**Kick-off: driverless terminal tractor**

Container terminals want to move trailers between quay and stack without a driver on every tractor. Their fleet teams keep the vehicles running themselves, so they ask for a battery-electric 4x2 terminal tractor with a lifting fifth wheel. It drives itself, but keeps a one-person cab for manual work. We expect to build 30 a year.

**Work**
- Carry 36 t on a 2-inch kingpin (ISO 337). Parked trailers stand with their coupling face at 1,185 mm; raise the nose at least 300 mm above that. A full lift takes at most 12 s.
- Start an 80 t train on a 5 % ramp; run at 40 km/h.
- 650 V traction supply, 200 kW peak. Work an eight-hour shift at 25 kW average, then charge at the terminal's 150 kW CCS2 posts.

**Limits**
- Length 6.4 m, width over mirrors 3.3 m, height with aerials 4.2 m.
- Unladen mass 12 t. Ground clearance 180 mm.
- Outer swept radius 8.5 m without a trailer.

**Surroundings**
- Outdoors all year in salt air, -20 to 40 °C, on worn paving.
- A 5 kN sideways push on a flank must not reach the traction batteries.
- It has to sense its surroundings on all sides. Stop functions to ISO 13849, PL d, by button and by radio.
- Trailer lines end in ISO 1728 couplings and a 24 V seven-pin socket.
- Fleet mechanics must reach pumps, electronics and valves on site, without a crane and with a dead battery.

**Money and means**
Build cost should stay below €290,000 each. Our works turns, mills, grinds, bends, welds and cuts sheet, plate, bar and tube. Regular suppliers cast, forge, mould, extrude, thermoform, print, heat-treat, galvanise and coat, and the truck trade sells us running gear, hydraulics and electrics.

**Design reasoning**

**What the work asks**

1. **Load cases.** 36 t is 353 kN on the plate. An 80 t train on 5 %, with 1 % rolling resistance, needs 80 × 9.81 × 0.06 = 47 kN of pull. For worn paving and bends I add 1.5 g vertically and, separately, 0.2 g sideways with the full load.

**Where 2.2 t of battery goes**

2. **Packs beside the rails.** A shift needs 8 × 25 = 200 kWh. Two 155 kWh packs give 248 kWh at 80 % use. Doubling them for two shifts would add 2.2 t and bring 10.6 t to 12.8 t, over the limit. A stack behind the cab would stand nearly a metre higher and take the walkway to the trailer lines. So the packs hang between the axles.
3. **Wheelbase 3,500 mm.** The tractor is then 5.76 m long. At 4,200 mm it would be 6.46 m, which is too long. Locks of 45° inner and 35° outer give a swept radius of about 7.5 m, at the front corner guards.
4. **Guarding the packs.** Each flank has a 6.35 mm plate on three 40 x 40 x 4 rails, 20 mm clear of the pack. 5 kN in the middle of one rail bends it 15 mm over its 1,504 mm span, at about 340 MPa in S355, before the welded plate's help is counted. A 9.5 mm skid plate lies underneath.

**Lifting a trailer's nose**

5. **A boom with two cylinders.** One central cylinder of equal force would need a 226 mm bore and would stand in the cardan shaft's way. Two 160/90 cylinders straddle the shaft. The boom is 1,800 mm long and swings 20°, so the plate rises from 935 to about 1,550 mm.
6. **Force.** The load asks 353 kN × 1.8 m = 636 kNm. Two cylinders at 230 bar push 925 kN on a lever of 0.907 m, the least of the stroke: 839 kNm. A 10 s lift takes about 85 l/min at 175 bar, or 25 kW. The power pack is rated 30 kW.
7. **Closing the force in the frame.** Each boom pivot pulls with 288 kN. The pull goes into a 160 mm box beam, and the cylinders' thrust into a second one hung below the rails. Hanger plates deepen the rails between there and the rear axle. They are the lowest steel, at 200 mm. A 12.7 mm doubler boxes each rail over the axle against side load.

**Holding the kingpin**

8. **Cast plate.** A horseshoe with tapered ribs, sunk middle and sloped horns suits one sand casting in steel. The trailer bears on two lands over the trunnions.
9. **Jaw and wedge.** The jaw closes behind the pin, and a sliding bar blocks its tail. At 78 kN of pull the tail presses with 78.4 × 75/88 = 67 kN. The bar's 1:8 wedge is self-locking and takes up wear. A spring shuts it; a 600 N air cylinder draws it. Two switches must both see "locked".
10. **Horns at rest.** The kingpin sits 60 mm behind the trunnions, so the empty plate hangs tail down, onto two acetal pads.

**Pulling and steering**

11. **One motor, one ratio.** A 4:1 bevel stage and 4:1 hubs turn 2,500 Nm peak into 40 kNm, or 78 kN at the 510 mm tyre. The rated 1,450 Nm gives 45 kN, so the ramp is short-time duty. At 40 km/h the motor turns 3,330 rpm. A shifting gearbox would add nothing the brief asks for.
12. **Steering.** With 36 t on the plate at coupling height, about 76 kN on the front axle, 0.6 friction and a 0.18 m scrub arm ask 8.2 kNm at standstill with the wheels straight. The 80/45 cylinder gives 62 kN × 0.132 m = 8.2 kNm at its worst lock, or 7.8 kNm after 5 % for losses. At that lock, to the right, the track rod turns the inner wheel twice as fast as the outer one, which raises the demand to about 12 kNm. With the load fully raised the axle carries about 85 kN and asks 9.2 kNm even with the wheels straight. So under 36 t about the last third of right lock needs rolling wheels, and more of it with the load raised. This stays open: the buyer must be asked whether that will do, or the cylinder must grow.

**Getting at the machinery**

13. **The cab tilts.** Floor hatches would leave the pump partly under the driver's console, and open it only from above. Cab and side deck tilt 45° together. About 1 t, centred 1.05 m behind the hinges, asks 10.3 kNm. A 63/35 cylinder at 90 bar gives 18 kNm at its shortest lever. A hand pump is fitted for a dead battery, and a prop holds the cab at 41°.

**Seeing and stopping**

14. **Sensors.** A bar at 3,460 mm, behind the cab and higher than its roof, carries cameras, two lidars and aerials. Two more lidars stand on the front corner guards, and a scanner sits at the rear.
15. **Stops.** Three buttons and a radio receiver feed a PL d controller. Two force-guided relays cut traction, apply the spring brakes and stop lift and tilt. The pump runs on for the steering.

**Making thirty a year**

- Frame: S355 plate, flat bar and box section, laser-cut or sawn, welded, then hot-dip galvanised against salt. Cross members open through 70 mm vents for the zinc. Plate costs no tooling, which the price aim needs.
- Boom: S355 plate, welded and painted. Bosses and eyes are turned 2 mm small and bored in line after welding.
- Boom pins: 42CrMo4, turned, induction hardened and ground. Bushes: phosphor bronze, turned, grooved for grease.
- Jaw and lock bar: 42CrMo4, milled and hardened.
- Bumper, guards and mudguards: S235 sheet, cut and folded, powder coated.
- Cab: bent and sawn box section under 1.9 mm DC01 skins.
- Cowl and roof cap: vacuum-formed ASA. Injection tools of that size could not be paid back at 30 a year.
- Bought: axles, wheels, springs, motor, inverter, packs, cylinders, power pack, compressor, thermal module, glass, seat, lamps, sensors and controllers.

**Cables and hoses**

- Orange 650 V cables run between the rails to a distribution box under the cab. The charging cable crosses the stair in a duct and runs on under the walkway.
- Cameras and lidars send their data by Ethernet, those on the mast through a hub; vehicle functions use CAN.
- Lines crossing the cab hinge, boom pivot and steering knuckles have slack there.

**Order of assembly**

1. Weld and galvanise the frame, bore it in line, press in the bushes.
2. Fit motor, rear axle, cardan shaft and front axle.
3. Build boom, fifth wheel and cylinders as a unit; lower it in and pin it.
4. Fit radiator, tanks, inverter and the trays' equipment.
5. Slide in the packs from the sides; shims take up welding error. Add skids, covers and guards.
6. Fit mudguards, bumper and mast.
7. Lower the finished cab onto its hinges with the locks drawn. Fit the wheels.

For service, the pack guards unscrew, the walkway lifts off over the inverter, and keeper plates release the boom pins.

**Check against the brief**

The model that follows still has rear tyres too weak for the full load, the unstiffened rails, lugs, hangers and boom, and hangers that are likely to sit too low under load. Each of these holds up its release.

- 36 t, lifting force: met, 839 against 636 kNm.
- Kingpin: the jaw is cut for the 2-inch neck. The strength of jaw, pin and lock bar isn't shown: it must be worked out for the jolts of coupling and braking, beyond the 78 kN of pull.
- 36 t, rear axle: met. The load acts through the trunnions and puts 36 × 3,350/3,500 = 34.5 t on it; axle, wheels and packs add 2.7 t, and frame and boom bring it to about 39 t. A 38 t axle would keep the plate load below 35 t, so this one is rated for 41 t: 39 t plus the 1.4 t that the mass limit leaves.
- 36 t, rear tyres: **missed**. At about 10 t each they need their supplier's word, and terminal tyres of this size are listed for well under that at 40 km/h. Larger ones must still pass, with their mudguards, under a trailer parked at 1,185 mm, and none that low is likely to carry 10 t at that speed. The strongest that fit must be ordered, on rims rated for the same load, at some cost in pull and room, and the buyer asked to accept the lower speed under load that their supplier allows.
- 36 t, structure: **missed** on paper, to be tested once stiffened. Estimates put the rails near 320 MPa at 0.2 g sideways, with yield from about 0.22 g. Local yield is expected at the cylinder lugs' toes, the hangers' pin openings and the boom deck's corners. The rails must be stiffened until 0.2 g takes no more than two thirds of the yield stress, and the other three places until a new calculation shows no yield, and welds that outlast years of daily lifts. A 1.5 g bump raises the held oil to about 260 bar, too much for cylinders rated for 250, so they and their load-holding valves are bought for 315 bar.
- Lift height: met, about 365 mm above 1,185 mm, against 300 mm. The rear mudguards top out at 1,110 mm, so the tractor couples with its boom raised, by 8° for 1,185 mm, and cannot serve trailers below about 1,120 mm.
- Lift in 12 s: 10 s planned, to be tested.
- Ramp start: met, 78 against 47 kN. 40 km/h: met by the ratio and by power, as 80 t on the level needs 87 of 200 kW, but **missed** under 36 t, where the tyres are likely to set a lower speed.
- 650 V, 200 kW, CCS2 at 150 kW: met by the bought units. Shift: 248 against 200 kWh, to be tested.
- Length 5.76 of 6.4 m, width 3.0 of 3.3 m, height 3.74 of 4.2 m: met.
- Mass: about 10.6 t by estimate, as drawn. Whatever the 41 t axle weighs beyond its drawn parts, stronger tyres and the stiffening steel must stay within the 1.4 t left: to be weighed.
- Clearance: 200 mm under steel parts on undeflected tyres; the rubber flaps hang lower. Under 36 t the tyres are likely to give more than the 20 mm to spare, so the hangers and their beam must be raised to suit the deflection that the tyre supplier states, then measured under load. Swept radius about 7.5 of 8.5 m: met.
- Side push: met, 15 of 20 mm.
- All-round sensing, salt and temperature: to be tested. PL d: the whole stop chain must be calculated to ISO 13849, then tested.
- Trailer lines: met, on a panel behind the cab.
- Service access: met without a crane, by the tilting cab. With a dead battery it isn't shown, as the stop valves and the tilt's own solenoid valves then stay shut: the valve block needs hand overrides, or its hand pump piped past them.
- Cost: not costed, so the €290,000 stays open until parts and hours are priced. Untooled plate work, formed plastics and bought running gear serve it.

design.py (build123d, millimetres) builds the pieces and their assembly, and ends with product, the parts list, where each made piece names the folder of its shop programs. Its other words: bodies: what moves as one, the first standing still; joins: how the copies of a body hold; joints: a tree, each at 0 in the pose drawn; stops: copies that meet at the end of a range; loops: pins that close a linkage; couples: gears, screws, belts and cables; followers: pushed along until they touch; rolls: how it runs on the floor; springs: their two ends; cables: drawn only; order: each copy with the way it comes from, and how far; show: about six seconds of the product at work; along: threaded on before the wire is fixed; carries: the load of its use; yearly: how many are made in a year; spec: the ratings, loads, sizes and flows of such a product; drives: what moves each axis; tools: tool points with their payload. Part 1 of 9:

FILE: design.py
"""Autonomous battery-electric terminal tractor, 4x2, with a lifting fifth wheel.

X points to the vehicle's left, Y to the rear, Z up; the origin is on the ground under the front axle.
"""
import math
from functools import cache
from itertools import combinations

from build123d import *


# Stock sheet and plate, in the shop's gauges
T2, T3, T5, T6, T8, T10 = 1.9, 3.04, 4.76, 6.35, 7.94, 9.53
T13, T16, T19, T25, T38 = 12.7, 15.88, 19.05, 25.4, 38.1
CLEAR = {3: 3.4, 4: 4.5, 5: 5.5, 6: 6.6, 8: 9, 10: 11, 12: 13.5, 16: 17.5, 20: 22}  # ISO 273 medium
PITCH = {3: 0.5, 4: 0.7, 5: 0.8, 6: 1, 8: 1.25, 10: 1.5, 12: 1.75, 16: 2, 20: 2.5, 24: 3}  # ISO 261 coarse
SIDES = (1, -1)  # left, right
LEFT, RIGHT, REAR, FRONT, UP, DOWN = (1, 0, 0), (-1, 0, 0), (0, 1, 0), (0, -1, 0), (0, 0, 1), (0, 0, -1)
ON_BASE = (Align.CENTER, Align.CENTER, Align.MIN)
CUT = Mode.SUBTRACT

# Wheels
WHEELBASE, FRONT_TRACK = 3500, 2100
TYRE_R, TYRE_W = 510, 280
HUB_Z = TYRE_R
STUDS, STUD_CIRCLE, STUD_D, RIM_BORE = 10, 335, 22, 281  # ISO 4107, studs M22 x 1.5
RIM_OFFSET, DISC_T = 150, 12  # rims 22.5 x 8.25
TWIN_X = 940  # the face between the twin rear discs
DRUM_R, DRUM_WALL = 200, 18
HUB_FLANGE_R, HUB_FLANGE_T = 195, 23

# Frame: two welded I rails
WEB_X, FLANGE_X = 460, 490  # the web's inner face, the flanges' middle
FLANGE_W, FLANGE_T = 100, 30
RAIL_LOW, RAIL_TOP = 620, 920
WEB_OUT, WEB_LOW, WEB_TOP = WEB_X + T16, RAIL_LOW + FLANGE_T, RAIL_TOP - FLANGE_T
RAIL_IN, RAIL_OUT = FLANGE_X - FLANGE_W / 2, FLANGE_X + FLANGE_W / 2
NOSE_Y, SPLICE_Y, TAIL_Y = -1380, 1000, 4100  # each web is two plates, butt welded at the splice
RAMP_Y, RAMP_ANGLE = 3700, 25
RAMP_DROP = (TAIL_Y - RAMP_Y) * math.tan(math.radians(RAMP_ANGLE))
CROSS_BOX, BEAM_BOX = (120, 120, 8, 16), (160, 160, 16, 24)  # box sections: width, height, wall, corner radius
BASE_BOX, POST_BOX = (80, 80, 8, 16), (80, 80, 6, 12)  # a tapped wall is one screw diameter thick
SMALL_BOX, LEDGE_BOX = (40, 40, 4, 8), (40, 40, 6, 9)
CROSS_AT = [(-700, 770), (650, 770), (3850, 730)]  # cross members (y, z)
TILT_MEMBER = (-10, WEB_LOW + CROSS_BOX[1] / 2)  # a fourth one carries the tilt cylinder
VENT_D = 70  # lets the zinc in and out of the cross members
TRAY_X, TRAY_Y, LOW_TRAY_Y = 480, (-1100, 440), (720, 1480)  # equipment trays
TRAY_Z, LOW_TRAY_Z = RAIL_TOP + T10, RAIL_LOW + T10
TAIL_X, TAIL_Z = 1230, (360, 560)  # the rear plate's wings
GUSSET_Y, DRAWBAR_Z, DRAWBAR = 3800, 440, (160, 110, 60)  # the drawbar eye's width, reach and bore
HANGER_END = 3280  # the beam hangers deepen the rails as far as the rear axle
DOUBLER_Y, DOUBLER_IN = (3080, RAMP_Y), 10  # a second web boxes each rail over the rear axle, inside the flanges' edges
CHARGE_WAY, CHARGE_HOLE = (1110, 845), 64  # the charging cable's way through the web

# Lift, with its pins as (y, z)
PLATE_Z = 935  # the lowered fifth wheel's face
BOOM_PIVOT, PLATE_PIVOT = (1550, 800), (3350, PLATE_Z - 150)
LIFT_BASE, LIFT_HEAD = (2520, 370), (3080, 760)  # the cylinders' eyes
LIFT_BEAM = (2350, 300)  # the cross beam that takes their thrust
LIFT_BORE, LIFT_ROD, LIFT_WALL = 160, 90, 15
OIL_BAR = {"Lift": 230, "Steering": 180, "Tilt": 90}  # relief pressure of each valve section
LIFT_RANGE, PITCH_RANGE = (0, 20), (-5, 35)
COUPLING_LIFT = 8  # brings the plate to a standing trailer's 1185, which clears the rear mudguards
ARM_X, CHEEK_GAP = 270, 202  # each of the boom's two arms is a pair of cheeks
BOOM_TOP, BOOM_REST, BOOM_DECK_Y = 900, 690, (1640, 2780)
BELLY_X, BELLY_Y, BELLY_Z = 420, (2600, 3200), 625  # this plate joins all four cheeks under the tail
BOOM_TIES, TIE_BOX = [(2450, 830), (3235, 705)], (100, 100, 8, 16)
PIN_D, PIN_PLAY, PIN_SPAN = 70, 0.25, (-132, 152)  # the span is measured from the arm's middle
EYE_D, EYE_W, EYE_LUG_R = 130, 80, 97
LUG_FINGER = (120, 25, 10)  # each pivot lug has one over and one under its beam: length, height at root and tip
EYE_SHIFT = 0.8  # the eyes stand this far inward, so that side loads go into the tied inner cheeks
GREASE_GROOVE = (6, 1.5)  # round the middle of each bush's bore
LINE_BORE = 2  # bosses and eyes are turned this much small, and bored in line after welding
BUSH_D, BUSH_GRIP = 85, 0.095  # the bush is this much larger than the eye's bore
BOSS_D, BOSS_SPAN = 120, (42.5, 130)
FORK_GAP, FORK_R = 100, 90  # the lugs at a cylinder's base stand close beside its eye, under the barrel
WELD_GAP, COLLAR, LEAD_IN = 1, 7, 1  # bosses and eyes stop on a collar
KEEPER, KEEPER_AT, KEEPER_BOLTS, KEEPER_SLOT = (30, 80), 42, 50, 10  # axle holder after DIN 15058

# Drive line
MOTOR_FACE = LIFT_BEAM[0] - BEAM_BOX[0] / 2 - T19
MOTOR_R, MOTOR_L, MOTOR_BOLT_R = 200, 530, 170
MOTOR_NM = (1450, 2500)  # rated, peak
SHAFT_FLANGE, SHAFT_BOLT_R = 150, 65  # cardan flanges T150 to ISO 12667, four M12
CARDAN_Y = (2340, 3065)
BEVEL_RATIO, HUB_RATIO = 4, 4
REAR_BEARINGS = (785, 1018)  # their outer faces; the hub's gears lie beyond

# Fifth wheel, measured from the kingpin in its face
NECK_D, COLLAR_D = 50.8, 73  # 2 inch kingpin to ISO 337
PLATE_R, PLATE_T, THROAT_W = 430, 35, 76
PLATE_SET_BACK = 60  # the kingpin lies behind the trunnions, so the free plate hangs tail down
HORN_X, HORN_Y = (190, 330), 450
RAMP_FROM, TIP_T = 240, 12  # the horns slope down to their tips
HORN_PAD, HORN_PAD_X = (280, 88), 265  # the empty plate's tips come down on two wear pads on the rear cross member
PAD_SPOTS = [(s * (HORN_PAD[0] / 2 - 18), 0) for s in SIDES]
PAD_SLEEVE = (12, 20, 2)  # flanged steel sleeves take the screws' preload off the plastic: shank, flange, its thickness
RELIEF = (175, 2)  # half width and depth of the sunk middle: the trailer bears on the two lands over the trunnions
RIB_W, RIB_H, RIBS = 30, 45, [(205, -330, 370), (335, -260, 340)]  # under each land: x, and y from and to
RIB_FULL, RIB_BLEND = (-170, 110), 8  # they taper away from their full depth
SEAT_H, SEAT_D, SEAT_STOCK = 2.5, (32, 58), 0.4  # the lock stands on ground seats, one at each bolt and one at the jaw's pin
LUG_H = PLATE_Z - PLATE_T - PLATE_PIVOT[1]
LOCK_GAP, JAW_T = 31, 30  # the room between seats and lock cover, and the jaw in it
JAW_PIVOT = (75, -10)
JAW_RANGE = (-2.5, 45)  # the kingpin is free from 41; at 0 the hook holds its collar against the throat, and goes on as they wear
JAW_PLAY = 0.1  # round the kingpin's neck, round the jaw's pin, and at the wedge
JAW_PIN_D, JAW_PIN_DEPTH, DRIFT_D = 40, (25, 15), 13  # a plain pin, shut in between the drill's cones in plate and cover
JAW_PIN_SINK = 0.4  # its chamfered ends reach this far into the cones
JAW_TAIL, JAW_BACK = (95, -120), ((120, -10), (85, 70), (-22, 62))  # the outer corner of its tail, and those of its back
JAW_STOP_D, JAW_STOP_WALL = 28, 7.5
BAR_W, BAR_Y, BAR_STROKE = 40, (-200, -80), 65  # the lock bar slides behind the jaw's tail
BAR_TAPER, BAR_SPARE = 1 / 8, 15  # its nose is a self-locking wedge, which the spring drives on this far to take up play and wear
GUIDE_W, GUIDE_Y = 30, (-250, -135)
GUIDE_PLAY = (1.25, 0.25)  # beside the bar: on the jaw's side, and on the side that the jaw presses it against
GUIDE_SHIFT = (0, 28)  # rearward: the second guide reaches past the tip of the jaw's tail, whose thrust would cock the bar
BAR_X, LOCK_Z = 30, -PLATE_T - SEAT_H - LOCK_GAP
COVER_T, COVER_X = T19, (-132, 136)  # the cover swings between the boom's inner bosses
RELEASE_Y, RELEASE_W = (-395, -275), 100  # its air cylinder
JAW_POST, COVER_POST, SPRING_POST_D = (45, -70), (-70, -60), 10  # radius and angle from the jaw's pivot; (x, y)
JAW_SPRING, JAW_SPRING_DROP = (2, 16, 32, 90), 11  # wire, outside, coils, free length; it hangs under the cover
SWITCH_AT = [(78, -106), (27, -106)]  # one sees the shut jaw, one the bar behind it; locked is both
SWITCH, SWITCH_NUT = (12, 1, 45), (17, 4)  # barrel M12 x 1 to IEC 60947-5-2, and its length; the lock nut's flats and height
SWITCH_SUNK = 0.5  # set this far below the cover's face: 1.5 at most to jaw and bar, of 3.2 assured

# Front axle and steering
KINGPIN_X, INNER_LOCK = 900, 45
TRACK_ARM, RAM_ARM = (-58, 230), (-40, -210)  # outward and rearward from the kingpin
RAM_ANCHOR, ARM_Z, ARM_EYE_R = (160, -210), (-150, -105), 42
LOCK_STOP = (40, 120, 36)  # each knuckle's two stop screws: their faces' x and y from the kingpin, and their heads
ROD_EYE, STEER_PIN_D = (92, 34), 40  # the eye's diameter and width
PIN_TAPER, PIN_THREAD = 0.1, (30, 36)  # cone 1:10 to DIN 71831; the thread's size and length
ROD_Z = HUB_Z + ARM_Z[0] - 1 - ROD_EYE[1] / 2
TRACK_TUBE, ROD_END_L, ROD_THREAD, ROD_NUT = (60, 7.5), 130, 70, (65, 22)
ROD_BORE = TRACK_TUBE[0] - 2 * TRACK_TUBE[1]  # tapped M45 x 1.5
TRACK_ROD_L = 2 * (KINGPIN_X + TRACK_ARM[0] - ROD_END_L)
SPRING_W, SPRING_Z = 70, (450, 520)
SPRING_EYES, EYE_Z, SHACKLE_FOOT = (-750, 770), 570, (730, 495)
SPRING_PIN_D, SPRING_BUSH_D, SPRING_TAIL_W = 25, 32, 44  # the spring's rear eye lies in the shackle's fork
SPRING_GRIP = SPRING_W + 1 + 2 * T13
DAMPER_X, BEAM_TOP = 600, 440
CUSHION = (56, 22, 26)  # a damper's two rubber cushions: diameter, height, spigot

# Battery packs, steps, mudguards
FLANK_X, PACK_Y, PACK_Z = 1240, (1400, 2940), (305, 915)
PACK_X = (545, 1180)  # the pack stands clear of its guard
GUARD_END, GUARD_RAIL_Z = (40, 20), (345, 610, 875)  # the frame behind each guard
GRIP_AT, GRIP = (1860, 828), (180, 36)  # a hand slot in each guard, under its top rail
PACK_END, PACK_WALL = 30, 4
COVER_SPOTS = [(x, s * (PACK_Y[1] - PACK_Y[0] - PACK_END) / 2) for x in (200, -200) for s in SIDES]  # the cover's screws
SLOT_PLAY = 4  # holes that meet a far-apart pattern are this much longer than wide
PACK_LAYERS, COLD_PLATE_T, MODULE = (PACK_WALL, 280), 16, (627, 368, 240)  # two layers of four modules fill it
PACK_SEAT = (PACK_Y[0] - T2, PACK_Y[1] + T2)  # the brackets' faces; shims take up what welding leaves
STEP_Y = (700, PACK_SEAT[0] - T13)
STAIR = [(RAIL_OUT, RAIL_TOP), (780, RAIL_TOP), (780, 660), (1010, 660), (1010, 400), (FLANK_X, 400), (FLANK_X, 335)]  # (x, z)
INLET_AT, INLET_W = (1020, 790), 130
GUARD_X, GUARD_LIP = 1250, 55  # the mudguards' outer edge, and the lip that hangs from it
REAR_GUARD_R, REAR_GUARD_IN = TAIL_Y - WHEELBASE, 630
REAR_GUARD_TAIL, REAR_GUARD_NOSE = 370, 140
FRONT_GUARD_IN, FRONT_GUARD_R = 880, 330
FRONT_GUARD = [(-230, 1165), (STEP_Y[0] - T13, 1165), (STEP_Y[0] - T13, 330)]  # (y, z)
FLAP_Z, FLAP_BOLT_Z, FLAP_STRIP = (100, 390), 365, (40, 5)

# Bumper, in three sections; its hazard stripes are film and are left off
BUMPER_Y, BUMPER_Z = -1500, (480, 1180)
BUMPER_SEAM, SEAM_GAP = (500, 620), 4  # the centre section's half width at its foot and at its top
BUMPER_CORNER, BUMPER_TAIL = (1280, -1215), (1260, -250)  # (x, y) along the top edge
BUMPER_CHIN, BUMPER_HEEL = (1185, 545), (-730, 610)  # (x, z) and (y, z) along the lower edge
BUMPER_BEVEL, BUMPER_FLANGE, BUMPER_SCREWS_IN = 35, 95, 72
SHELF_INSET, BUMPER_ARM_Y = 48, -800  # what carries it
SHELF_Z = BUMPER_Z[1] + BUMPER_BEVEL - T5
GRILLE_SLOTS = [(350, 570, 630), (230, 1015, 1060)]  # half width, bottom, top
GRILLE_Z, GRILLE_BAR = (710, 960), (808, 852)  # two rounded openings and the tow mouth between them; one bar crosses all three
GRILLE_EYE = [(100, GRILLE_Z[0], 100), (400, GRILLE_Z[0], 110), (430, GRILLE_Z[1], 100), (100, GRILLE_Z[1], 100)]
TOW_HOLES_X, TOW_HOLES_Z, TOW_HOLE_D = (210, 310), 895, 80  # in the plate behind each opening
LAMP_AT, LAMP_WINDOW = (1000, 950), (440, 110)
WING_SLOT_AT, WING_SLOT = (-950, 910), (140, 50)  # (y, z); it runs beside each corner
TOW_X, TOW_Z, TOW_JAWS, TOW_MOUTH = 440, (680, 990), (690, 765), 150
TOW_PIN_D, TOW_PIN_Y = 38, -1453  # for a drawbar eye to DIN 74054, 40 inside and 100 outside, which stays clear of the front plate
TOW_HEAD, TOW_TIP = (44, 100), 6  # the tall head's diameter and height; the tip's taper stands out under the lower jaw
TOW_HANDLE = (12, 120, 86)  # diameter, length, height on the head; it stays behind the upper grille slot until the mouth is clear

# Cab and side deck, which tilt together
CAB_X, CAB_Y, DECK_X = (-210, 1230), (-1170, 530), -1230
BASE_Z = (1295, 1375)  # the frame under both floors
HOOP_BOX, HOOP_R = (80, 80, 6, 20), 240  # each side's front pillar and roof rail
KINK_Z, CROWN_Z = 1800, 3175  # the hoop's two bends
SCREEN_LEAN, ROOF_RISE = 18, 3  # degrees
HALF_POST, SKIN_LAP, SKIN_LOW = POST_BOX[0] / 2, 15, 1360
CAB_MID, FLOOR_Z, DECK_Z = sum(CAB_X) / 2, BASE_Z[1] + T6, BASE_Z[1] + T10
HOOP_X = (CAB_X[1] - HALF_POST, CAB_X[0] + HALF_POST)
BASE_Y = (CAB_Y[0] + HALF_POST, -560, CAB_Y[1] - HALF_POST)  # the three bearers
B_PILLAR_Y = -330
SKIRT_TOP = 1550
FLOOR_FIT = 0.1  # the floor's edge against posts and walls
VENT_AT, VENT = (-580, 1585), (150, 36)  # the cab's air outlet, low in its right wall
COWL_Z, COWL_NOSE, COWL_T, COWL_R = (1300, 1570), -1420, 6.3, 30
COWL_HOLE, COWL_WASHER = 12, (25, 2)  # the cowl slides under its washers as it warms
COWL_BLEND = (130, 160)  # from the cowl's top up into the cab's right corner
ROOF_CAP_T, GLUE_LINE, BEAD_W = 3.2, 3, 10  # the elastic bead takes up the cap's expansion
CAP_FRONT, CAP_REAR, CAP_TILT = 1284, 515, 9  # its edges, up the windscreen's slope and in y; it is formed leaning back by this angle
CAP_OUT = HALF_POST + T2 + GLUE_LINE + ROOF_CAP_T  # its margin's face, from the hoops' centre line
BROW_FOOT, BROW_LEAN, BROW_R = 1300, 5, 185  # the brow swells forward from here, between the lamps, and rolls back into the crown
CROWN_H, CROWN_END, CROWN_FALL = 20, 330, 15  # the crown's height over the margin, and where and at what angle it sinks back
CROWN = [(0, 0, 9000), (490, -16, 200), (610, -100), (610, -120)]  # half of the section of brow and crown
CAP_BLEND, RIB_R = 30, 45  # the radius at the foot of the crown and of its ribs, and at the ribs' top
ROOF_RIB, ROOF_RIB_AT = (110, 520, 5), (170, -60)  # two stiffen the crown: width, length, height; (x, y) from its middle

# Glazing and door; windows are lists of corners (across, up, radius)
GLASS_T, SEAL_W = 5, 28
SCREEN = (1320, 110, 1225)  # the windscreen's width, foot and head, up the slope from the kink
HEADER_V, BRACKET_V, WORK_LAMP_X = 1240, 1255, 545  # on the same slope
BRACKET_BASE, BRACKET_OUT = (445, 700, -22, 25), T8 + T6  # each roof bracket stands on a pad, clear of the roof cap
BEACON, BEACON_RISE = (100, 70), 185  # the lens's diameter and height; the stalk's upright
BLIND_SPOTS = [(s * 400, -15) for s in SIDES]  # the sun blind's screws
LAMP_HOLE, LAMP_LEAD = 11, 7  # each work lamp's cable passes bracket, skin and header in a rubber sleeve
LEFT_WINDOW = [(-1040, 1920, 35), (-20, 2020, 200), (290, 2230, 200), (440, 2600, 200), (440, 3185, 35), (-645, 3130, 170)]
HATCH = [(-835, 2255, 40), (-315, 2255, 40), (-315, 2825, 40), (-650, 2825, 40)]  # the driver's opening in the left pane
LIGHT_Y, LIGHT_Z, LIGHT_TRAVEL = (-875, -285), (2215, 2865), 440  # the light that slides back from it, on the inside
WINDOW_RAIL, RAIL_L, RAIL_FROM = (12, 25, 3.3), 1090, (-900, -690)  # its two channels: width, height, wall; length; front ends
LIGHT_PLAY, LIGHT_STOP = (0.1, 2), (5, 18, 20)  # under and over the light; a buffer's thickness, height and length
HATCH_SEAL = (10, 4.2)  # the strip that the light squeezes, and that keeps it where it is set: width, free height
LIGHT_PULL = (25, 3, 590)  # an angle along the light's rear edge: legs, wall, length
QUARTER_WINDOW = [(-1040, 1930, 35), (-372, 1990, 35), (-372, 3145, 35), (-645, 3130, 170)]
DOOR_WINDOW = [(-245, 2000, 35), (300, 2090, 150), (420, 2400, 200), (420, 3175, 35), (-245, 3140, 35)]
REAR_WINDOW = [(-110, 1950, 60), (1130, 1950, 60), (1130, 3150, 60), (-110, 3150, 60)]
DOOR_Y, DOOR_RANGE = (-305, 500), 90
DOORWAY = (B_PILLAR_Y + HALF_POST, BASE_Y[2] - HALF_POST)
STILE_Y, STILE_Z, DOOR_RAIL_Z = (-240, 415), (1430, 3120), (1450, 1950)  # the door's frame
DOOR_SEAL = (10, 30, 2)  # width, depth, and how far the shut door squeezes it
DOOR_HINGE, DOOR_HINGE_Z = (-230, -318), (1620, 2280, 2940)
HINGE_H, KNUCKLE, HINGE_SCREWS = 140, (24, 35, 12), (-50, 0, 50)  # the outer knuckles' diameter and height, and the pin

# The door's slam lock, as (x, z) from its striker pin
STRIKER_AT, STRIKER_D, STRIKER_PLATE = (-157, 1850), 10, (-22, 10, -42, 42)
LOCK_BACK, DOOR_FACE = CAB_X[0] + SMALL_BOX[0] - STRIKER_AT[0], CAB_X[0] - T3 - STRIKER_AT[0]
LOCK_PLATE_T, LOCK_SCREWS_Z = 5, (-74, 102)  # two screws draw lock and outside handle onto the stile
PAWL_AT, PAWL_T, PAWL_LEVER, PAWL_RANGE = (45, 17), 8, 12, (0, 22)  # its upright lever is the inside release
BUTTON_Z, BUTTON_D, PLUNGER_D, BUTTON_STROKE = 50, 20, 8, 12  # the handle's button pushes that lever
HANDLE_W, HANDLE_OUT = 32, 44

# Wiper and washer
WIPER_AT, WIPER_GAP = (10, 72), 40  # the first spindle on the windscreen's slope, and the step to the second
WIPER_ARM, BLADE_L = 730, 700
WIPER_ANGLE, WIPER_RANGE = 137, (-94, 0)
WASHER_AT, WASHER_HOLE = (130, 60), 9  # the washer's hose comes out here through a grommet, and loops to the arm

# Cab tilt
TILT_AT, TILT_RANGE = (610, -1355), (0, 45)
LUG_REACH, LUG_R, LUG_GAP = 50, 30, 27
TILT_Z = SHELF_Z + LUG_REACH
HINGE_PIN_D, HINGE_HEAD = 25, (36, 6)
CIRCLIP = (23.9, 1.3)  # groove to DIN 471
TILT_BASE, TILT_HEAD = (-130, 600), (BASE_Y[1], BASE_Z[0] - LUG_REACH)  # the cylinder stands steeply, to spare the hinges
TILT_SLOT = (70, (-420, -235))  # it passes through the tray with its hoses: half width, and y from and to
HINGE_BUSH_D = 32
BUFFER_D, BUFFER_H = 75, 50  # the cab's rear rests on two of these
CAP_Z = BASE_Z[0] - BUFFER_H - T13  # the underside of the caps that carry buffers and locks
CAB_LOCK_X, CAB_BOLT = 400, (20, 28, 45)  # each lock's bolt: diameter, depth under the cap, stroke
STRIKER_W = 60
PROP_AT, PROP_W, PROP_RANGE = (-452, BASE_Y[1], TRAY_Z + LUG_REACH), 44, (0, 104)
PROP_SEAT, PROP_HORN = 810, 33  # from its pin to the seat in its fork, and on to the horns' tips
PROP_FORK, PROP_MOUTH = 72, 56  # the fork's width outside, and between the horns
PROP_BAR_GAP, PROP_BAR_L = 60, 95  # the fork catches a bar between two lugs under the deck, and holds the cab at 41 degrees
HINGE_GUARD, STIRRUP_R = (10, 120, 1238, 1285), 20  # a stirrup before each hinge: bar, width, foot and top

# Lidar pods, mirrors and railing
POD_X, POD_Y = (1020, 1430), (-1400, -850)
POD_LOW, POD_WAIST, POD_TOP = 1235, 1330, 1610
LIDAR_AT = (1330, -1215)
MIRROR_POST, MIRROR_POST_TOP, POST_TUBE = (-1110, -1090), 3060, (60, 3)  # tubes: diameter, wall
MIRROR_X, MIRROR_Z = (1440, -1370), 2720
ARM_TUBE, ARM_R = (20, 2), 45
ARM_PAD, ARM_SCREWS = (-92, 76, 20), (28, 60)  # the left arm's foot: down and up the pillar, half width; its screws
MIRROR, MIRROR_R = (185, 380, 45), 35  # width, height, and depth on each side of the arm; its corners
MIRROR_CLAMP = (21, 35, 16)  # four screws draw the front cover and the head onto the arm: x, z, and their seats' depth
MIRROR_BALL, MIRROR_RANGE = (33, 16), (-7, 7)  # the glass is aimed on a friction ball: behind the arm, diameter
RAIL_TUBE, RAIL_R = (33.7, 3.2), 85
FOOT_Z = DECK_Z + T13  # post and railing stand on bolted feet
RAILING_X, RAILING_Y, RAILING_Z = (-1110, -305), (-385, 380, 690), (2000, 2230)
RAILING_KNEE = (1560, 1750)  # its rear leg is cranked out behind the deck between these heights
RAILING_POST_X, RAILING_STUB = -735, (34, 70)  # the lower rail ends in a stub beyond the post: diameter, length

# Driver's place
SEAT_AT = (790, -80)
COLUMN_AT, COLUMN_LEAN, COLUMN_H = (790, -780), 22, 790
STEER_UNIT, STEER_PORTS = (90, 125), (22, (-45, -90))  # the hydrostatic unit hangs under the floor: side, depth; its ports' x and z
DASH = [(-1010, FLOOR_Z), (-1060, FLOOR_Z), (-1060, 1700), (-900, 1830), (-1000, 1930), (-1075, 1930)]  # (y, z)
DASH_W = 1200
HEATER_AT, HEATER_PORTS = (70, -800), [(50, -925), (90, -925)]

# Sensor mast: an upright post on the left and a leaning leg on the right carry the bar
MAST_Y, MAST_LEAN, MAST_TIE_Z = 830, 5.5, 2000
MAST_FEET = (560, -FLANGE_X)
MAST_BOX, MAST_PAD = (100, 100, 4, 8), (170, 230)
SENSOR_BOX, SENSOR_X, SENSOR_Z = (120, 100, 6, 12), 1215, 3460  # the bar's section, half length and height
MAST_Z = (RAIL_TOP + T19 + T13, SENSOR_Z - SENSOR_BOX[0] / 2)
HAUNCH = [(38, -130, 8), (50, 0, 100), (200, 0, 4), (165, 105, 90)]  # half of the plates that stiffen each joint
CAMERA_X, LIDAR_X, WHIP_X, RADIO_X, HUB_X = SENSOR_X - 55, SENSOR_X - 105, 520, 350, 80  # what the bar carries
BAR_SCREWS_X = (-950, -800, 0, 800, 950)  # screws blank the spare sensor mounts in its front
TRUNK_IN_Z, TRUNK_X = 1150, HUB_X + 35  # the sensor cable runs inside post and bar

# Electronics cabinet and its relay board
CABINET_AT, CABINET = (265, -830), (410, 480, 150)
CABLE_PORTS, PORT_H = (-165, -120, -75, -30, 20, 70, 120), 80  # across its rear wall
WATER_PORTS, DATA_PORTS = (-115, -65), (120, 165)  # across its front wall, for the computer's coolant and the sensors' Ethernet
BOARD, BOARD_AT = (130, 90, 1.6), (80, 150)
BOARD_HOLES, STANDOFF_H = (120, 80), 12
BOARD_IN, BOARD_OUTS = (0, -35), [(x, 35) for x in (-39, -13, 13, 39)]  # its terminals
NODE, NODE_X = (160, 100, 50), 300  # input and output modules
LID_GAP, LID_PLAY, GASKET_W = 2, 0.8, 12  # the foam gasket is squeezed by a third
CLINCH_D = 8.7  # shank of a self-clinching nut M6
CAB_NODE_AT, FLOOR_PORT = (320, -760), (320, -930)
FLOOR_HOLE, FLOOR_LEADS = 64, [(0, 16), (20, 7), (-20, 7)]  # a grommet closes it round the harness and two stop leads: x, diameter

# Glands on the power box's rear face and hose unions on the valve block's, as (x, z, diameter)
GLAND_L, UNION_L = 22, 20
PACK_GLANDS, DRIVE_GLANDS = (-408, -362, -316, -270), (-154, -108)
GLANDS = [(x, 1000, 34) for x in PACK_GLANDS + DRIVE_GLANDS] + [(-190, 1070, 46), (-115, 1075, 22), (-232, 980, 16)]
LIFT_UNIONS, SMALL_UNIONS = (110, 150, 190, 230), (106, 138, 170, 202, 234)
UNIONS = [(x, 1000, 27) for x in LIFT_UNIONS] + [(x, 955, 19) for x in SMALL_UNIONS] + [(170, 1045, 19)]


# ---------------------------------------------------------------- features that many pieces share
def side_plane(x):
    """Sketch in (y, z) at this x; it extrudes to the left."""
    return Plane.YZ.offset(x)


def end_plane(y):
    """Sketch in (x, z) at this y; it extrudes to the front."""
    return Plane.XZ.offset(-y)


def level(z):
    return Plane.XY.offset(z)


def outline(points, radius=0):
    """A polygon; a third number in a point, or else radius, rounds that corner."""
    with BuildSketch() as shape:
        Polygon(*[p[:2] for p in points], align=None)
        for p in points:
            if r := p[2] if len(p) > 2 else radius:
                fillet(shape.vertices().sort_by_distance((*p[:2], 0))[0], r)
    face = shape.sketch.face()
    return face if face.normal_at().Z > 0 else -face


def oblong(x0, x1, y0, y1, radius=0):
    return outline([(x0, y0), (x1, y0), (x1, y1), (x0, y1)], radius)


def long_hole(at, length, width):
    with BuildSketch() as shape:
        SlotOverall(length, width)
    return Pos(*at) * shape.sketch.face()


def discs(points, d):
    return [Pos(*p) * Face(Wire.make_circle(d / 2)) for p in points]


def slab(plane, thick, shape, *holes, mode=Mode.ADD):
    """Sketches the shape less its holes on the plane, and extrudes it."""
    with BuildSketch(plane) as sketch:
        add(shape)
        for hole in holes:
            add(hole, mode=CUT)
    extrude(sketch.sketch, amount=thick, dir=plane.z_dir, mode=mode)


def block(x0, x1, y0, y1, z0, z1, radius=0, mode=Mode.ADD):
    """A box between these faces, its upright edges rounded."""
    slab(level(z0), z1 - z0, oblong(x0, x1, y0, y1, radius), mode=mode)


def peg(start, way, d, length, mode=Mode.ADD):
    add(Solid.make_cylinder(d / 2, length, Plane(start, z_dir=way)), mode=mode)


def turned(points, axis=Axis.Z, mode=Mode.ADD):
    """Revolves a half section of (radius, distance along the axis) points."""
    across = Plane(axis.position, z_dir=axis.direction).x_dir
    with BuildSketch(Plane(axis.position, across, across.cross(axis.direction))) as section:
        add(outline(points))
    revolve(section.sketch, axis, mode=mode)


def ring(bore, d, start, end, axis=Axis.Z):
    turned([(bore / 2, start), (d / 2, start), (d / 2, end), (bore / 2, end)], axis)


def bored(holes):
    """Cuts holes given as (mouth, way in, diameter, depth)."""
    add([Solid.make_cylinder(d / 2, depth, Plane(at, z_dir=way)) for at, way, d, depth in holes], mode=CUT)


def box_section(w, h, wall, r):
    return oblong(-w / 2, w / 2, -h / 2, h / 2, r) - oblong(wall - w / 2, w / 2 - wall, wall - h / 2, h / 2 - wall, r - wall)


def tube_section(d, wall):
    return Face(Wire.make_circle(d / 2), [Wire.make_circle(d / 2 - wall)])


def mitred(section, length, start=0, end=0):
    """A length along Z whose ends slant by these angles across X."""
    slab(level(-200), length + 400, section)
    for z, angle, keep in ((0, start, Keep.TOP), (length, end, Keep.BOTTOM)):
        split(bisect_by=Plane((0, 0, z), z_dir=(-math.tan(math.radians(angle)), 0, 1)), keep=keep)


def bent(points, radius, section, across=None):
    """Sweeps a section through corner points, with one bend radius."""
    with BuildLine() as path:
        FilletPolyline(*points, radius=radius)
    with BuildSketch(Plane(aimed(points[0], Vector(points[1]) - Vector(points[0]), across))) as start:
        add(section)
    sweep(start.sketch, path.wire())


def folded(facets, thick, radius):
    """Sheet behind a skin of flat facets, the first listed anticlockwise from outside.
    Facets that share an edge are joined by a bend of this inner radius."""
    loops = [[Vector(p) for p in facet] for facet in facets]
    rims = lambda loop: list(zip(loop, loop[1:] + loop[:1]))
    folds = []
    for i, j in combinations(range(len(loops)), 2):
        for a, b in rims(loops[i]):
            if (a, b) in rims(loops[j]):
                loops[j].reverse()
            if (b, a) in rims(loops[j]):
                folds.append((i, j, a, (b - a).normalized()))
    normals = [sum((a.cross(b) for a, b in rims(loop)), Vector()).normalized() for loop in loops]
    faces, bends = [Face(Wire.make_polygon(loop)) for loop in loops], []
    for i, j, a, along in folds:
        angle = math.atan2(normals[i].cross(normals[j]).dot(along), normals[i].dot(normals[j]))
        skin = radius + thick if angle > 0 else radius
        setback = skin * math.tan(abs(angle) / 2)
        for k, inward in ((i, normals[i].cross(along)), (j, along.cross(normals[j]))):
            faces[k] = faces[k].split(Plane(a + inward * setback, z_dir=inward))
        bends.append((angle, skin, a + normals[i].cross(along) * setback, a + along.cross(normals[j]) * setback))
    solids = [Solid.extrude(face, -normal * thick) for face, normal in zip(faces, normals)]
    for (i, j, a, along), (angle, skin, p, q) in zip(folds, bends):
        spans = [
            [(Vector(v) - a).dot(along) for v in faces[k].vertices() if (Vector(v) - at).cross(along).length < 1e-4]
            for k, at in ((i, p), (j, q))
        ]
        low, high = p + along * max(map(min, spans)), p + along * min(map(max, spans))
        edge = Face(Wire.make_polygon([low, high, high - normals[i] * thick, low - normals[i] * thick]))
        solids.append(
            Solid.revolve(
                edge, abs(math.degrees(angle)),
                Axis(p - normals[i] * math.copysign(skin, angle), along * math.copysign(1, angle)),
            )
        )
    add(solids[0].fuse(*solids[1:], tol=1e-4))


def strip(points, x0, x1):
    """The facets of a sheet from x0 to x1 that runs through (y, z) points."""
    return [[(x0, *a), (x1, *a), (x1, *b), (x0, *b)] for a, b in zip(points, points[1:])]


def pebble(planes, radius, inset=0):
    """The convex body inside these (point, outward normal) planes, every edge rounded; inset shrinks it evenly."""
    core = Solid.make_box(6000, 6000, 6000, Plane((-3000, -3000, -3000)))
    for point, normal in planes:
        core = core.split(Plane(Vector(point) - Vector(normal).normalized() * radius, z_dir=normal), Keep.BOTTOM)
    return core.offset_3d([], radius - inset, kind=Kind.ARC)


# ---------------------------------------------------------------- worked-out geometry
def sin(degrees):
    return math.sin(math.radians(degrees))


def cos(degrees):
    return math.cos(math.radians(degrees))


def tan(degrees):
    return math.tan(math.radians(degrees))


def polar(radius, degrees):
    return radius * cos(degrees), radius * sin(degrees)


def grid(xs, ys):
    return [(x, y) for x in xs for y in ys]


def both(size):
    return size, -size


def aimed(at, way, across=None):
    """A place whose Z points this way, and whose X points across."""
    return (Plane(at, x_dir=across, z_dir=way) if across else Plane(at, z_dir=way)).location


def through(a, b, c):
    return Plane(a, Vector(b) - Vector(a), (Vector(b) - Vector(a)).cross(Vector(c) - Vector(a)))


def on(plane, *point):
    """The point of a plane; the coordinate given as None is worked out."""
    k, normal = point.index(None), tuple(plane.z_dir)
    known = [c or 0 for c in point]
    known[k] = (plane.origin - Vector(known)).dot(plane.z_dir) / normal[k]
    return Vector(known)


def flip(point, side=-1):
    x, y, z = point
    return Vector(side * x, y, z)


def hoop_line(out=0):
    """The side hoop's corners (y, z), moved this far outward from its centre line."""
    y = BASE_Y[0] - out
    kink = (y, KINK_Z + out * tan(SCREEN_LEAN / 2))
    slide = (CROWN_Z - KINK_Z) / cos(SCREEN_LEAN) + out * tan((90 - SCREEN_LEAN - ROOF_RISE) / 2)
    crown = (
        BASE_Y[0] + slide * sin(SCREEN_LEAN) - out * cos(SCREEN_LEAN), KINK_Z + slide * cos(SCREEN_LEAN) + out * sin(SCREEN_LEAN),
    )
    end = CAB_Y[1] - 3
    return [(y, BASE_Z[1]), kink, crown, (end, crown[1] + (end - crown[0]) * tan(ROOF_RISE))]


def roof_z(y, out):
    crown = hoop_line(out)[2]
    return crown[1] + (y - crown[0]) * tan(ROOF_RISE)


def plate_stop(angle, along):
    """A point (y, z) of the fifth wheel's underside when it has pitched by this angle, rear down."""
    return PLATE_PIVOT[0] + LUG_H * sin(angle) + along * cos(angle), PLATE_PIVOT[1] + LUG_H * cos(angle) - along * sin(angle)


def rear_guard_point(radius, along):
    """(y, z) on the rear mudguard's straight nose, which leaves its arc at 45 degrees."""
    return WHEELBASE - (radius + along) * cos(45), HUB_Z + (radius - along) * sin(45)


def leg_x(z):
    return FLANGE_X - (z - MAST_Z[0]) * tan(MAST_LEAN)


def outer_lock():
    """The outer wheel's angle that the track rod gives when the inner one is at full lock."""
    arm, rod = math.hypot(*TRACK_ARM), 2 * (KINGPIN_X + TRACK_ARM[0])
    pin = Vector(2 * KINGPIN_X, 0) + Vector(TRACK_ARM).rotate(Axis.Z, INNER_LOCK)
    spread = math.acos((arm**2 + pin.length**2 - rod**2) / (2 * arm * pin.length))
    return math.degrees(math.atan2(pin.Y, pin.X) + spread - math.atan2(TRACK_ARM[1], -TRACK_ARM[0]))


def ram_place(base, head):
    """A cylinder's place between two pins (y, z): Z along it, X along the pins."""
    return aimed((0, *base), (0, head[0] - base[0], head[1] - base[1]), LEFT)


STEER_RANGE = (-outer_lock(), INNER_LOCK)
SCREEN_OUT = Vector(0, -cos(SCREEN_LEAN), sin(SCREEN_LEAN))
SCREEN_PLANE = Plane(Vector(CAB_MID, BASE_Y[0], KINK_Z) + SCREEN_OUT * (HALF_POST + T2), LEFT, SCREEN_OUT)
ROOF_PLANE = Plane((CAB_MID, 0, roof_z(0, HALF_POST + T2)), LEFT, (0, -sin(ROOF_RISE), cos(ROOF_RISE)))
ON_SCREEN = SCREEN_PLANE.from_local_coords
CAP_PLANE = Plane(ON_SCREEN((0, CAP_FRONT, GLUE_LINE)), LEFT, (0, -sin(CAP_TILT), cos(CAP_TILT)))
CAP_L = CAP_PLANE.to_local_coords(Vector(CAB_MID, CAP_REAR, roof_z(CAP_REAR, CAP_OUT))).Y
PANE_IN = CAB_X[1] + T2 + T3  # the left pane's inner face
LIGHT_X = PANE_IN - WINDOW_RAIL[0] / 2
PANE_PLANES = {
    "Windscreen": SCREEN_PLANE, "Left pane": side_plane(CAB_X[1] + T2), "Quarter pane": side_plane(CAB_X[0] - T2),
    "Door pane": side_plane(CAB_X[0] - T3), "Rear pane": end_plane(CAB_Y[1] + T2),
}
WINDSCREEN = [
    (-SCREEN[0] / 2, SCREEN[1], 35), (SCREEN[0] / 2, SCREEN[1], 35), (SCREEN[0] / 2, SCREEN[2], 35),
    (-SCREEN[0] / 2, SCREEN[2], 35),
]
SEAM = [Vector(x + SEAM_GAP, BUMPER_Y, z) for x, z in zip(BUMPER_SEAM, BUMPER_Z)]
CORNER_TOP, TAIL_TOP = Vector(*BUMPER_CORNER, BUMPER_Z[1]), Vector(*BUMPER_TAIL, BUMPER_Z[1])
CORNER_FACE = through(SEAM[1], SEAM[0], CORNER_TOP)
CORNER_LOW = on(CORNER_FACE, BUMPER_CHIN[0], None, BUMPER_CHIN[1])
WING_FACE = through(CORNER_TOP, CORNER_LOW, TAIL_TOP)
BUMPER_RUNS = [(a, (b - a).normalized(), (b - a).length) for a, b in ((SEAM[1], CORNER_TOP), (CORNER_TOP, TAIL_TOP))]
POD_FRONT = Plane((POD_X[0], POD_Y[0], POD_WAIST), z_dir=(0.25, -1, 0.1))
POD_SIDE = Plane((POD_X[1], 0, POD_WAIST), z_dir=(7, 0, 1))
POD_CHIN = Plane((POD_X[1], 0, POD_WAIST), z_dir=(1, 0, -1.2))
DASH_FACE = Plane((CAB_MID, (DASH[3][0] + DASH[4][0]) / 2, (DASH[3][1] + DASH[4][1]) / 2), RIGHT, (0, 1, 1))
HOOP = [(0, *p) for p in hoop_line()]
ARM_ROOT = ON_SCREEN((CAB_X[1] - CAB_MID - 45, BRACKET_V, BRACKET_OUT))
ARM_FOOT = Vector(CAB_X[1] + T2, BASE_Y[0] + 85 * sin(SCREEN_LEAN), KINK_Z + 85 * cos(SCREEN_LEAN))
ARM_KNEE = ARM_ROOT + SCREEN_OUT * 90
LEFT_ARM = [
    ARM_ROOT, ARM_KNEE, Vector(MIRROR_X[0], ARM_KNEE.Y, ARM_KNEE.Z), Vector(MIRROR_X[0], ARM_FOOT.Y, ARM_FOOT.Z),
    ARM_FOOT + (T6, 0, 0),
]
RIGHT_ARM = [
    (x, MIRROR_POST[1], z)
    for x, z in (
        (MIRROR_POST[0] - POST_TUBE[0] / 2, 3030), (MIRROR_X[1], 3030), (MIRROR_X[1], 1890),
        (MIRROR_POST[0] - POST_TUBE[0] / 2, 1890),
    )
]
BEACON_ROOT = flip(ARM_ROOT - (CAB_MID, 0, 0)) + (CAB_MID, 0, 0)
BEACON_STALK = [BEACON_ROOT, BEACON_ROOT + SCREEN_OUT * 75, BEACON_ROOT + SCREEN_OUT * 75 + (0, 0, BEACON_RISE)]
RAILING = [
    (RAILING_X[0], RAILING_Y[1], FOOT_Z), (RAILING_X[0], RAILING_Y[1], RAILING_KNEE[0]),
    (RAILING_X[0], RAILING_Y[2], RAILING_KNEE[1]),
    (RAILING_X[0], RAILING_Y[2], RAILING_Z[1]), (RAILING_X[0], RAILING_Y[0], RAILING_Z[1]),
    (RAILING_X[1], RAILING_Y[0], RAILING_Z[1]), (RAILING_X[1], RAILING_Y[0], RAILING_Z[0]),
    (RAILING_POST_X + RAIL_TUBE[0] / 2, RAILING_Y[0], RAILING_Z[0]),
]
STIRRUP = [(s * HINGE_GUARD[1] / 2, 0, z) for s in SIDES for z in HINGE_GUARD[2:][::-s]]
LIFT_L, TILT_L, STEER_L = math.dist(LIFT_BASE, LIFT_HEAD), math.dist(TILT_BASE, TILT_HEAD), KINGPIN_X + RAM_ARM[0] - RAM_ANCHOR[0]
PACK_SIZE = [b - a for a, b in (PACK_X, PACK_Y, PACK_Z)]
FRONT_HUB_FACE = FRONT_TRACK / 2 + RIM_OFFSET - KINGPIN_X
ALONG_Y = Axis((0, 0, 0), REAR)


# ---------------------------------------------------------------- where every copy stands, left before right
def pair(x, thick):
    """Two plates that are sketched in (y, z)."""
    return [Pos(x, 0, 0), Pos(-x - thick, 0, 0)]


def wings(y, thick):
    """Two plates that are sketched in (x, z)."""
    return [Pos(0, y + thick, 0), Pos(0, y, 0) * Rot(0, 0, 180)]


def lugs(*pins, gap=LUG_GAP):
    return [pin * Pos(0, 0, z) for pin in pins for z in (gap / 2, -gap / 2 - T13)]


def bosses(*names):
    return [PINS[name][k] * turn for k in (0, 1) for name in names for turn in (Location(), Rot(180, 0, 0))]


HERE = [Location()]
CHEEKS = [Pos(s * (ARM_X + out) - T19 / 2, 0, 0) for s in SIDES for out in both((CHEEK_GAP + T19) / 2)]  # outer, then inner
PINS = {
    name: [aimed((s * ARM_X, *at), (s, 0, 0), UP) for s in SIDES]
    for name, at in (("pivot", BOOM_PIVOT), ("base", LIFT_BASE), ("head", LIFT_HEAD), ("plate", PLATE_PIVOT))
}
ALL_PINS = [pin for pair in PINS.values() for pin in pair]
KINGPIN = Pos(0, PLATE_PIVOT[0] + PLATE_SET_BACK, PLATE_Z)
KNUCKLES = [Pos(s * KINGPIN_X, 0, HUB_Z) for s in SIDES]
FRONT_HUBS = [aimed((s * KINGPIN_X, 0, HUB_Z), (s, 0, 0), UP) for s in SIDES]
REAR_HUBS = [aimed((0, WHEELBASE, HUB_Z), (s, 0, 0), UP) for s in SIDES]
FRONT_WHEELS = [hub * Pos(0, 0, FRONT_HUB_FACE - RIM_OFFSET) for hub in FRONT_HUBS]
REAR_WHEELS = [
    hub * Pos(0, 0, TWIN_X) * turn * Pos(0, 0, -RIM_OFFSET - DISC_T) for hub in REAR_HUBS for turn in (Location(), Rot(180, 0, 0))
]
STUD_RING = [polar(STUD_CIRCLE / 2, k * 360 / STUDS) for k in range(STUDS)]
MOTOR = [aimed((0, MOTOR_FACE, HUB_Z), REAR, UP)]
PACKS = [Pos(s * sum(PACK_X) / 2, sum(PACK_Y) / 2, PACK_Z[0]) * Rot(0, 0, 90 - s * 90) for s in SIDES]
LIFT_RAMS = [Pos(s * ARM_X, 0, 0) * ram_place(LIFT_BASE, LIFT_HEAD) for s in SIDES]
STEER_RAM = [aimed((*RAM_ANCHOR, ROD_Z), LEFT, UP)]
ROD_ENDS = [aimed((s * (KINGPIN_X + TRACK_ARM[0]), TRACK_ARM[1], ROD_Z), (-s, 0, 0), UP) for s in SIDES]
SMALL_PINS = (
    [aimed((s * TILT_AT[0], TILT_AT[1], TILT_Z), (s, 0, 0), UP) for s in SIDES]
    + [aimed((0, *TILT_BASE), LEFT, UP), aimed((0, *TILT_HEAD), LEFT, DOWN), aimed(PROP_AT, RIGHT, UP)]
)
PROP_BAR = aimed((PROP_AT[0], *TILT_HEAD), LEFT, DOWN)
CAB_LOCKS = [Pos(s * CAB_LOCK_X, BASE_Y[2], CAP_Z) * Rot(0, 0, 90 - s * 90) for s in SIDES]
STEERING_JOINTS = [*[tuple(end.position)[:2] for end in ROD_ENDS], (KINGPIN_X + RAM_ARM[0], RAM_ARM[1]), RAM_ANCHOR]
SPRING_PINS = [aimed((s * FLANGE_X, y, EYE_Z), (s, 0, 0), UP) for s in SIDES for y in SPRING_EYES]
SHACKLE_PINS = [aimed((s * FLANGE_X, *SHACKLE_FOOT), (s, 0, 0), UP) for s in SIDES]
LAMP_ON_FACE = on(CORNER_FACE, LAMP_AT[0], None, LAMP_AT[1])
LAMPS = [aimed(flip(LAMP_ON_FACE, s), flip(CORNER_FACE.z_dir, s), flip(BUMPER_RUNS[0][1], s)) for s in SIDES]
ROOF_BRACKETS, BRACKET_PADS = (
    [SCREEN_PLANE.location * Pos(0, BRACKET_V, low), SCREEN_PLANE.location * Pos(0, BRACKET_V, high) * Rot(0, 180, 0)]
    for low, high in ((T8, BRACKET_OUT), (0, T8))
)
ARM_WAY = (LEFT_ARM[2] - LEFT_ARM[3]).normalized()
MIRRORS = [
    aimed(LEFT_ARM[3] + ARM_WAY * (MIRROR_Z - ARM_FOOT.Z) / ARM_WAY.Z, ARM_WAY, LEFT), Pos(MIRROR_X[1], MIRROR_POST[1], MIRROR_Z),
]
WIPER = SCREEN_PLANE.location * Pos(*WIPER_AT, 0)
WIPER_TIP = polar(WIPER_ARM, WIPER_ANGLE)
COLUMN = Pos(*COLUMN_AT, FLOOR_Z)
WHEEL_SEAT = Pos(0, 0, 60) * Rot(-COLUMN_LEAN, 0, 0)
STOP_BOXES = [aimed((s * (CAB_X[1] - 160), CAB_Y[1], sum(BASE_Z) / 2), REAR, (s, 0, 0)) for s in SIDES]
IN_CABINET = Pos(*CABINET_AT, TRAY_Z + T3)
BOARD_POSTS = [IN_CABINET * Pos(*BOARD_AT, 0) * Pos(x, y, 0) for x, y in grid(both(BOARD_HOLES[0] / 2), both(BOARD_HOLES[1] / 2))]


def beside(a, b, share, turn):
    """The centre of a stop sleeve that touches the jaw's edge from a to b, once the jaw has opened by this angle."""
    a, b, pivot = Vector(a), Vector(b), Vector(JAW_PIVOT)
    return pivot + (a + (b - a) * share + (b - a).normalized().cross(Vector(UP)) * JAW_STOP_D / 2 - pivot).rotate(Axis.Z, -turn)

JAW_STOPS = [beside(JAW_TAIL, JAW_BACK[0], 0.25, JAW_RANGE[0]), beside(*JAW_BACK[1:], 0.8, JAW_RANGE[1])]
JAW_FLOOR, COVER_LOW = LOCK_Z + (LOCK_GAP - JAW_T) / 2, LOCK_Z - COVER_T
SPRING_POSTS = [Vector(JAW_PIVOT) + polar(*JAW_POST), Vector(COVER_POST)]
SPRING_WAY = (SPRING_POSTS[1] - SPRING_POSTS[0]).normalized()
JAW_SPRING_L = (SPRING_POSTS[1] - SPRING_POSTS[0]).length - SPRING_POST_D - 1.5
JAW_SPRING_START = SPRING_POSTS[0] + SPRING_WAY * (SPRING_POST_D + 1.5) / 2 + (0, 0, COVER_LOW - JAW_SPRING_DROP)
EYES = [  # grease ways up at the pivot, down under the plate
    pin * Pos(0, 0, -EYE_SHIFT) * Rot(0, 0, turn) for name, turn in (("pivot", 0), ("plate", 180)) for pin in PINS[name]
]
DOOR_LOCK = Pos(STRIKER_AT[0], STILE_Y[1], STRIKER_AT[1])
BAR_TOP, BAR_LOW = SENSOR_Z + SENSOR_BOX[0] / 2, MAST_Z[1]
MAST_HEADS = (MAST_FEET[0], -leg_x(BAR_LOW))
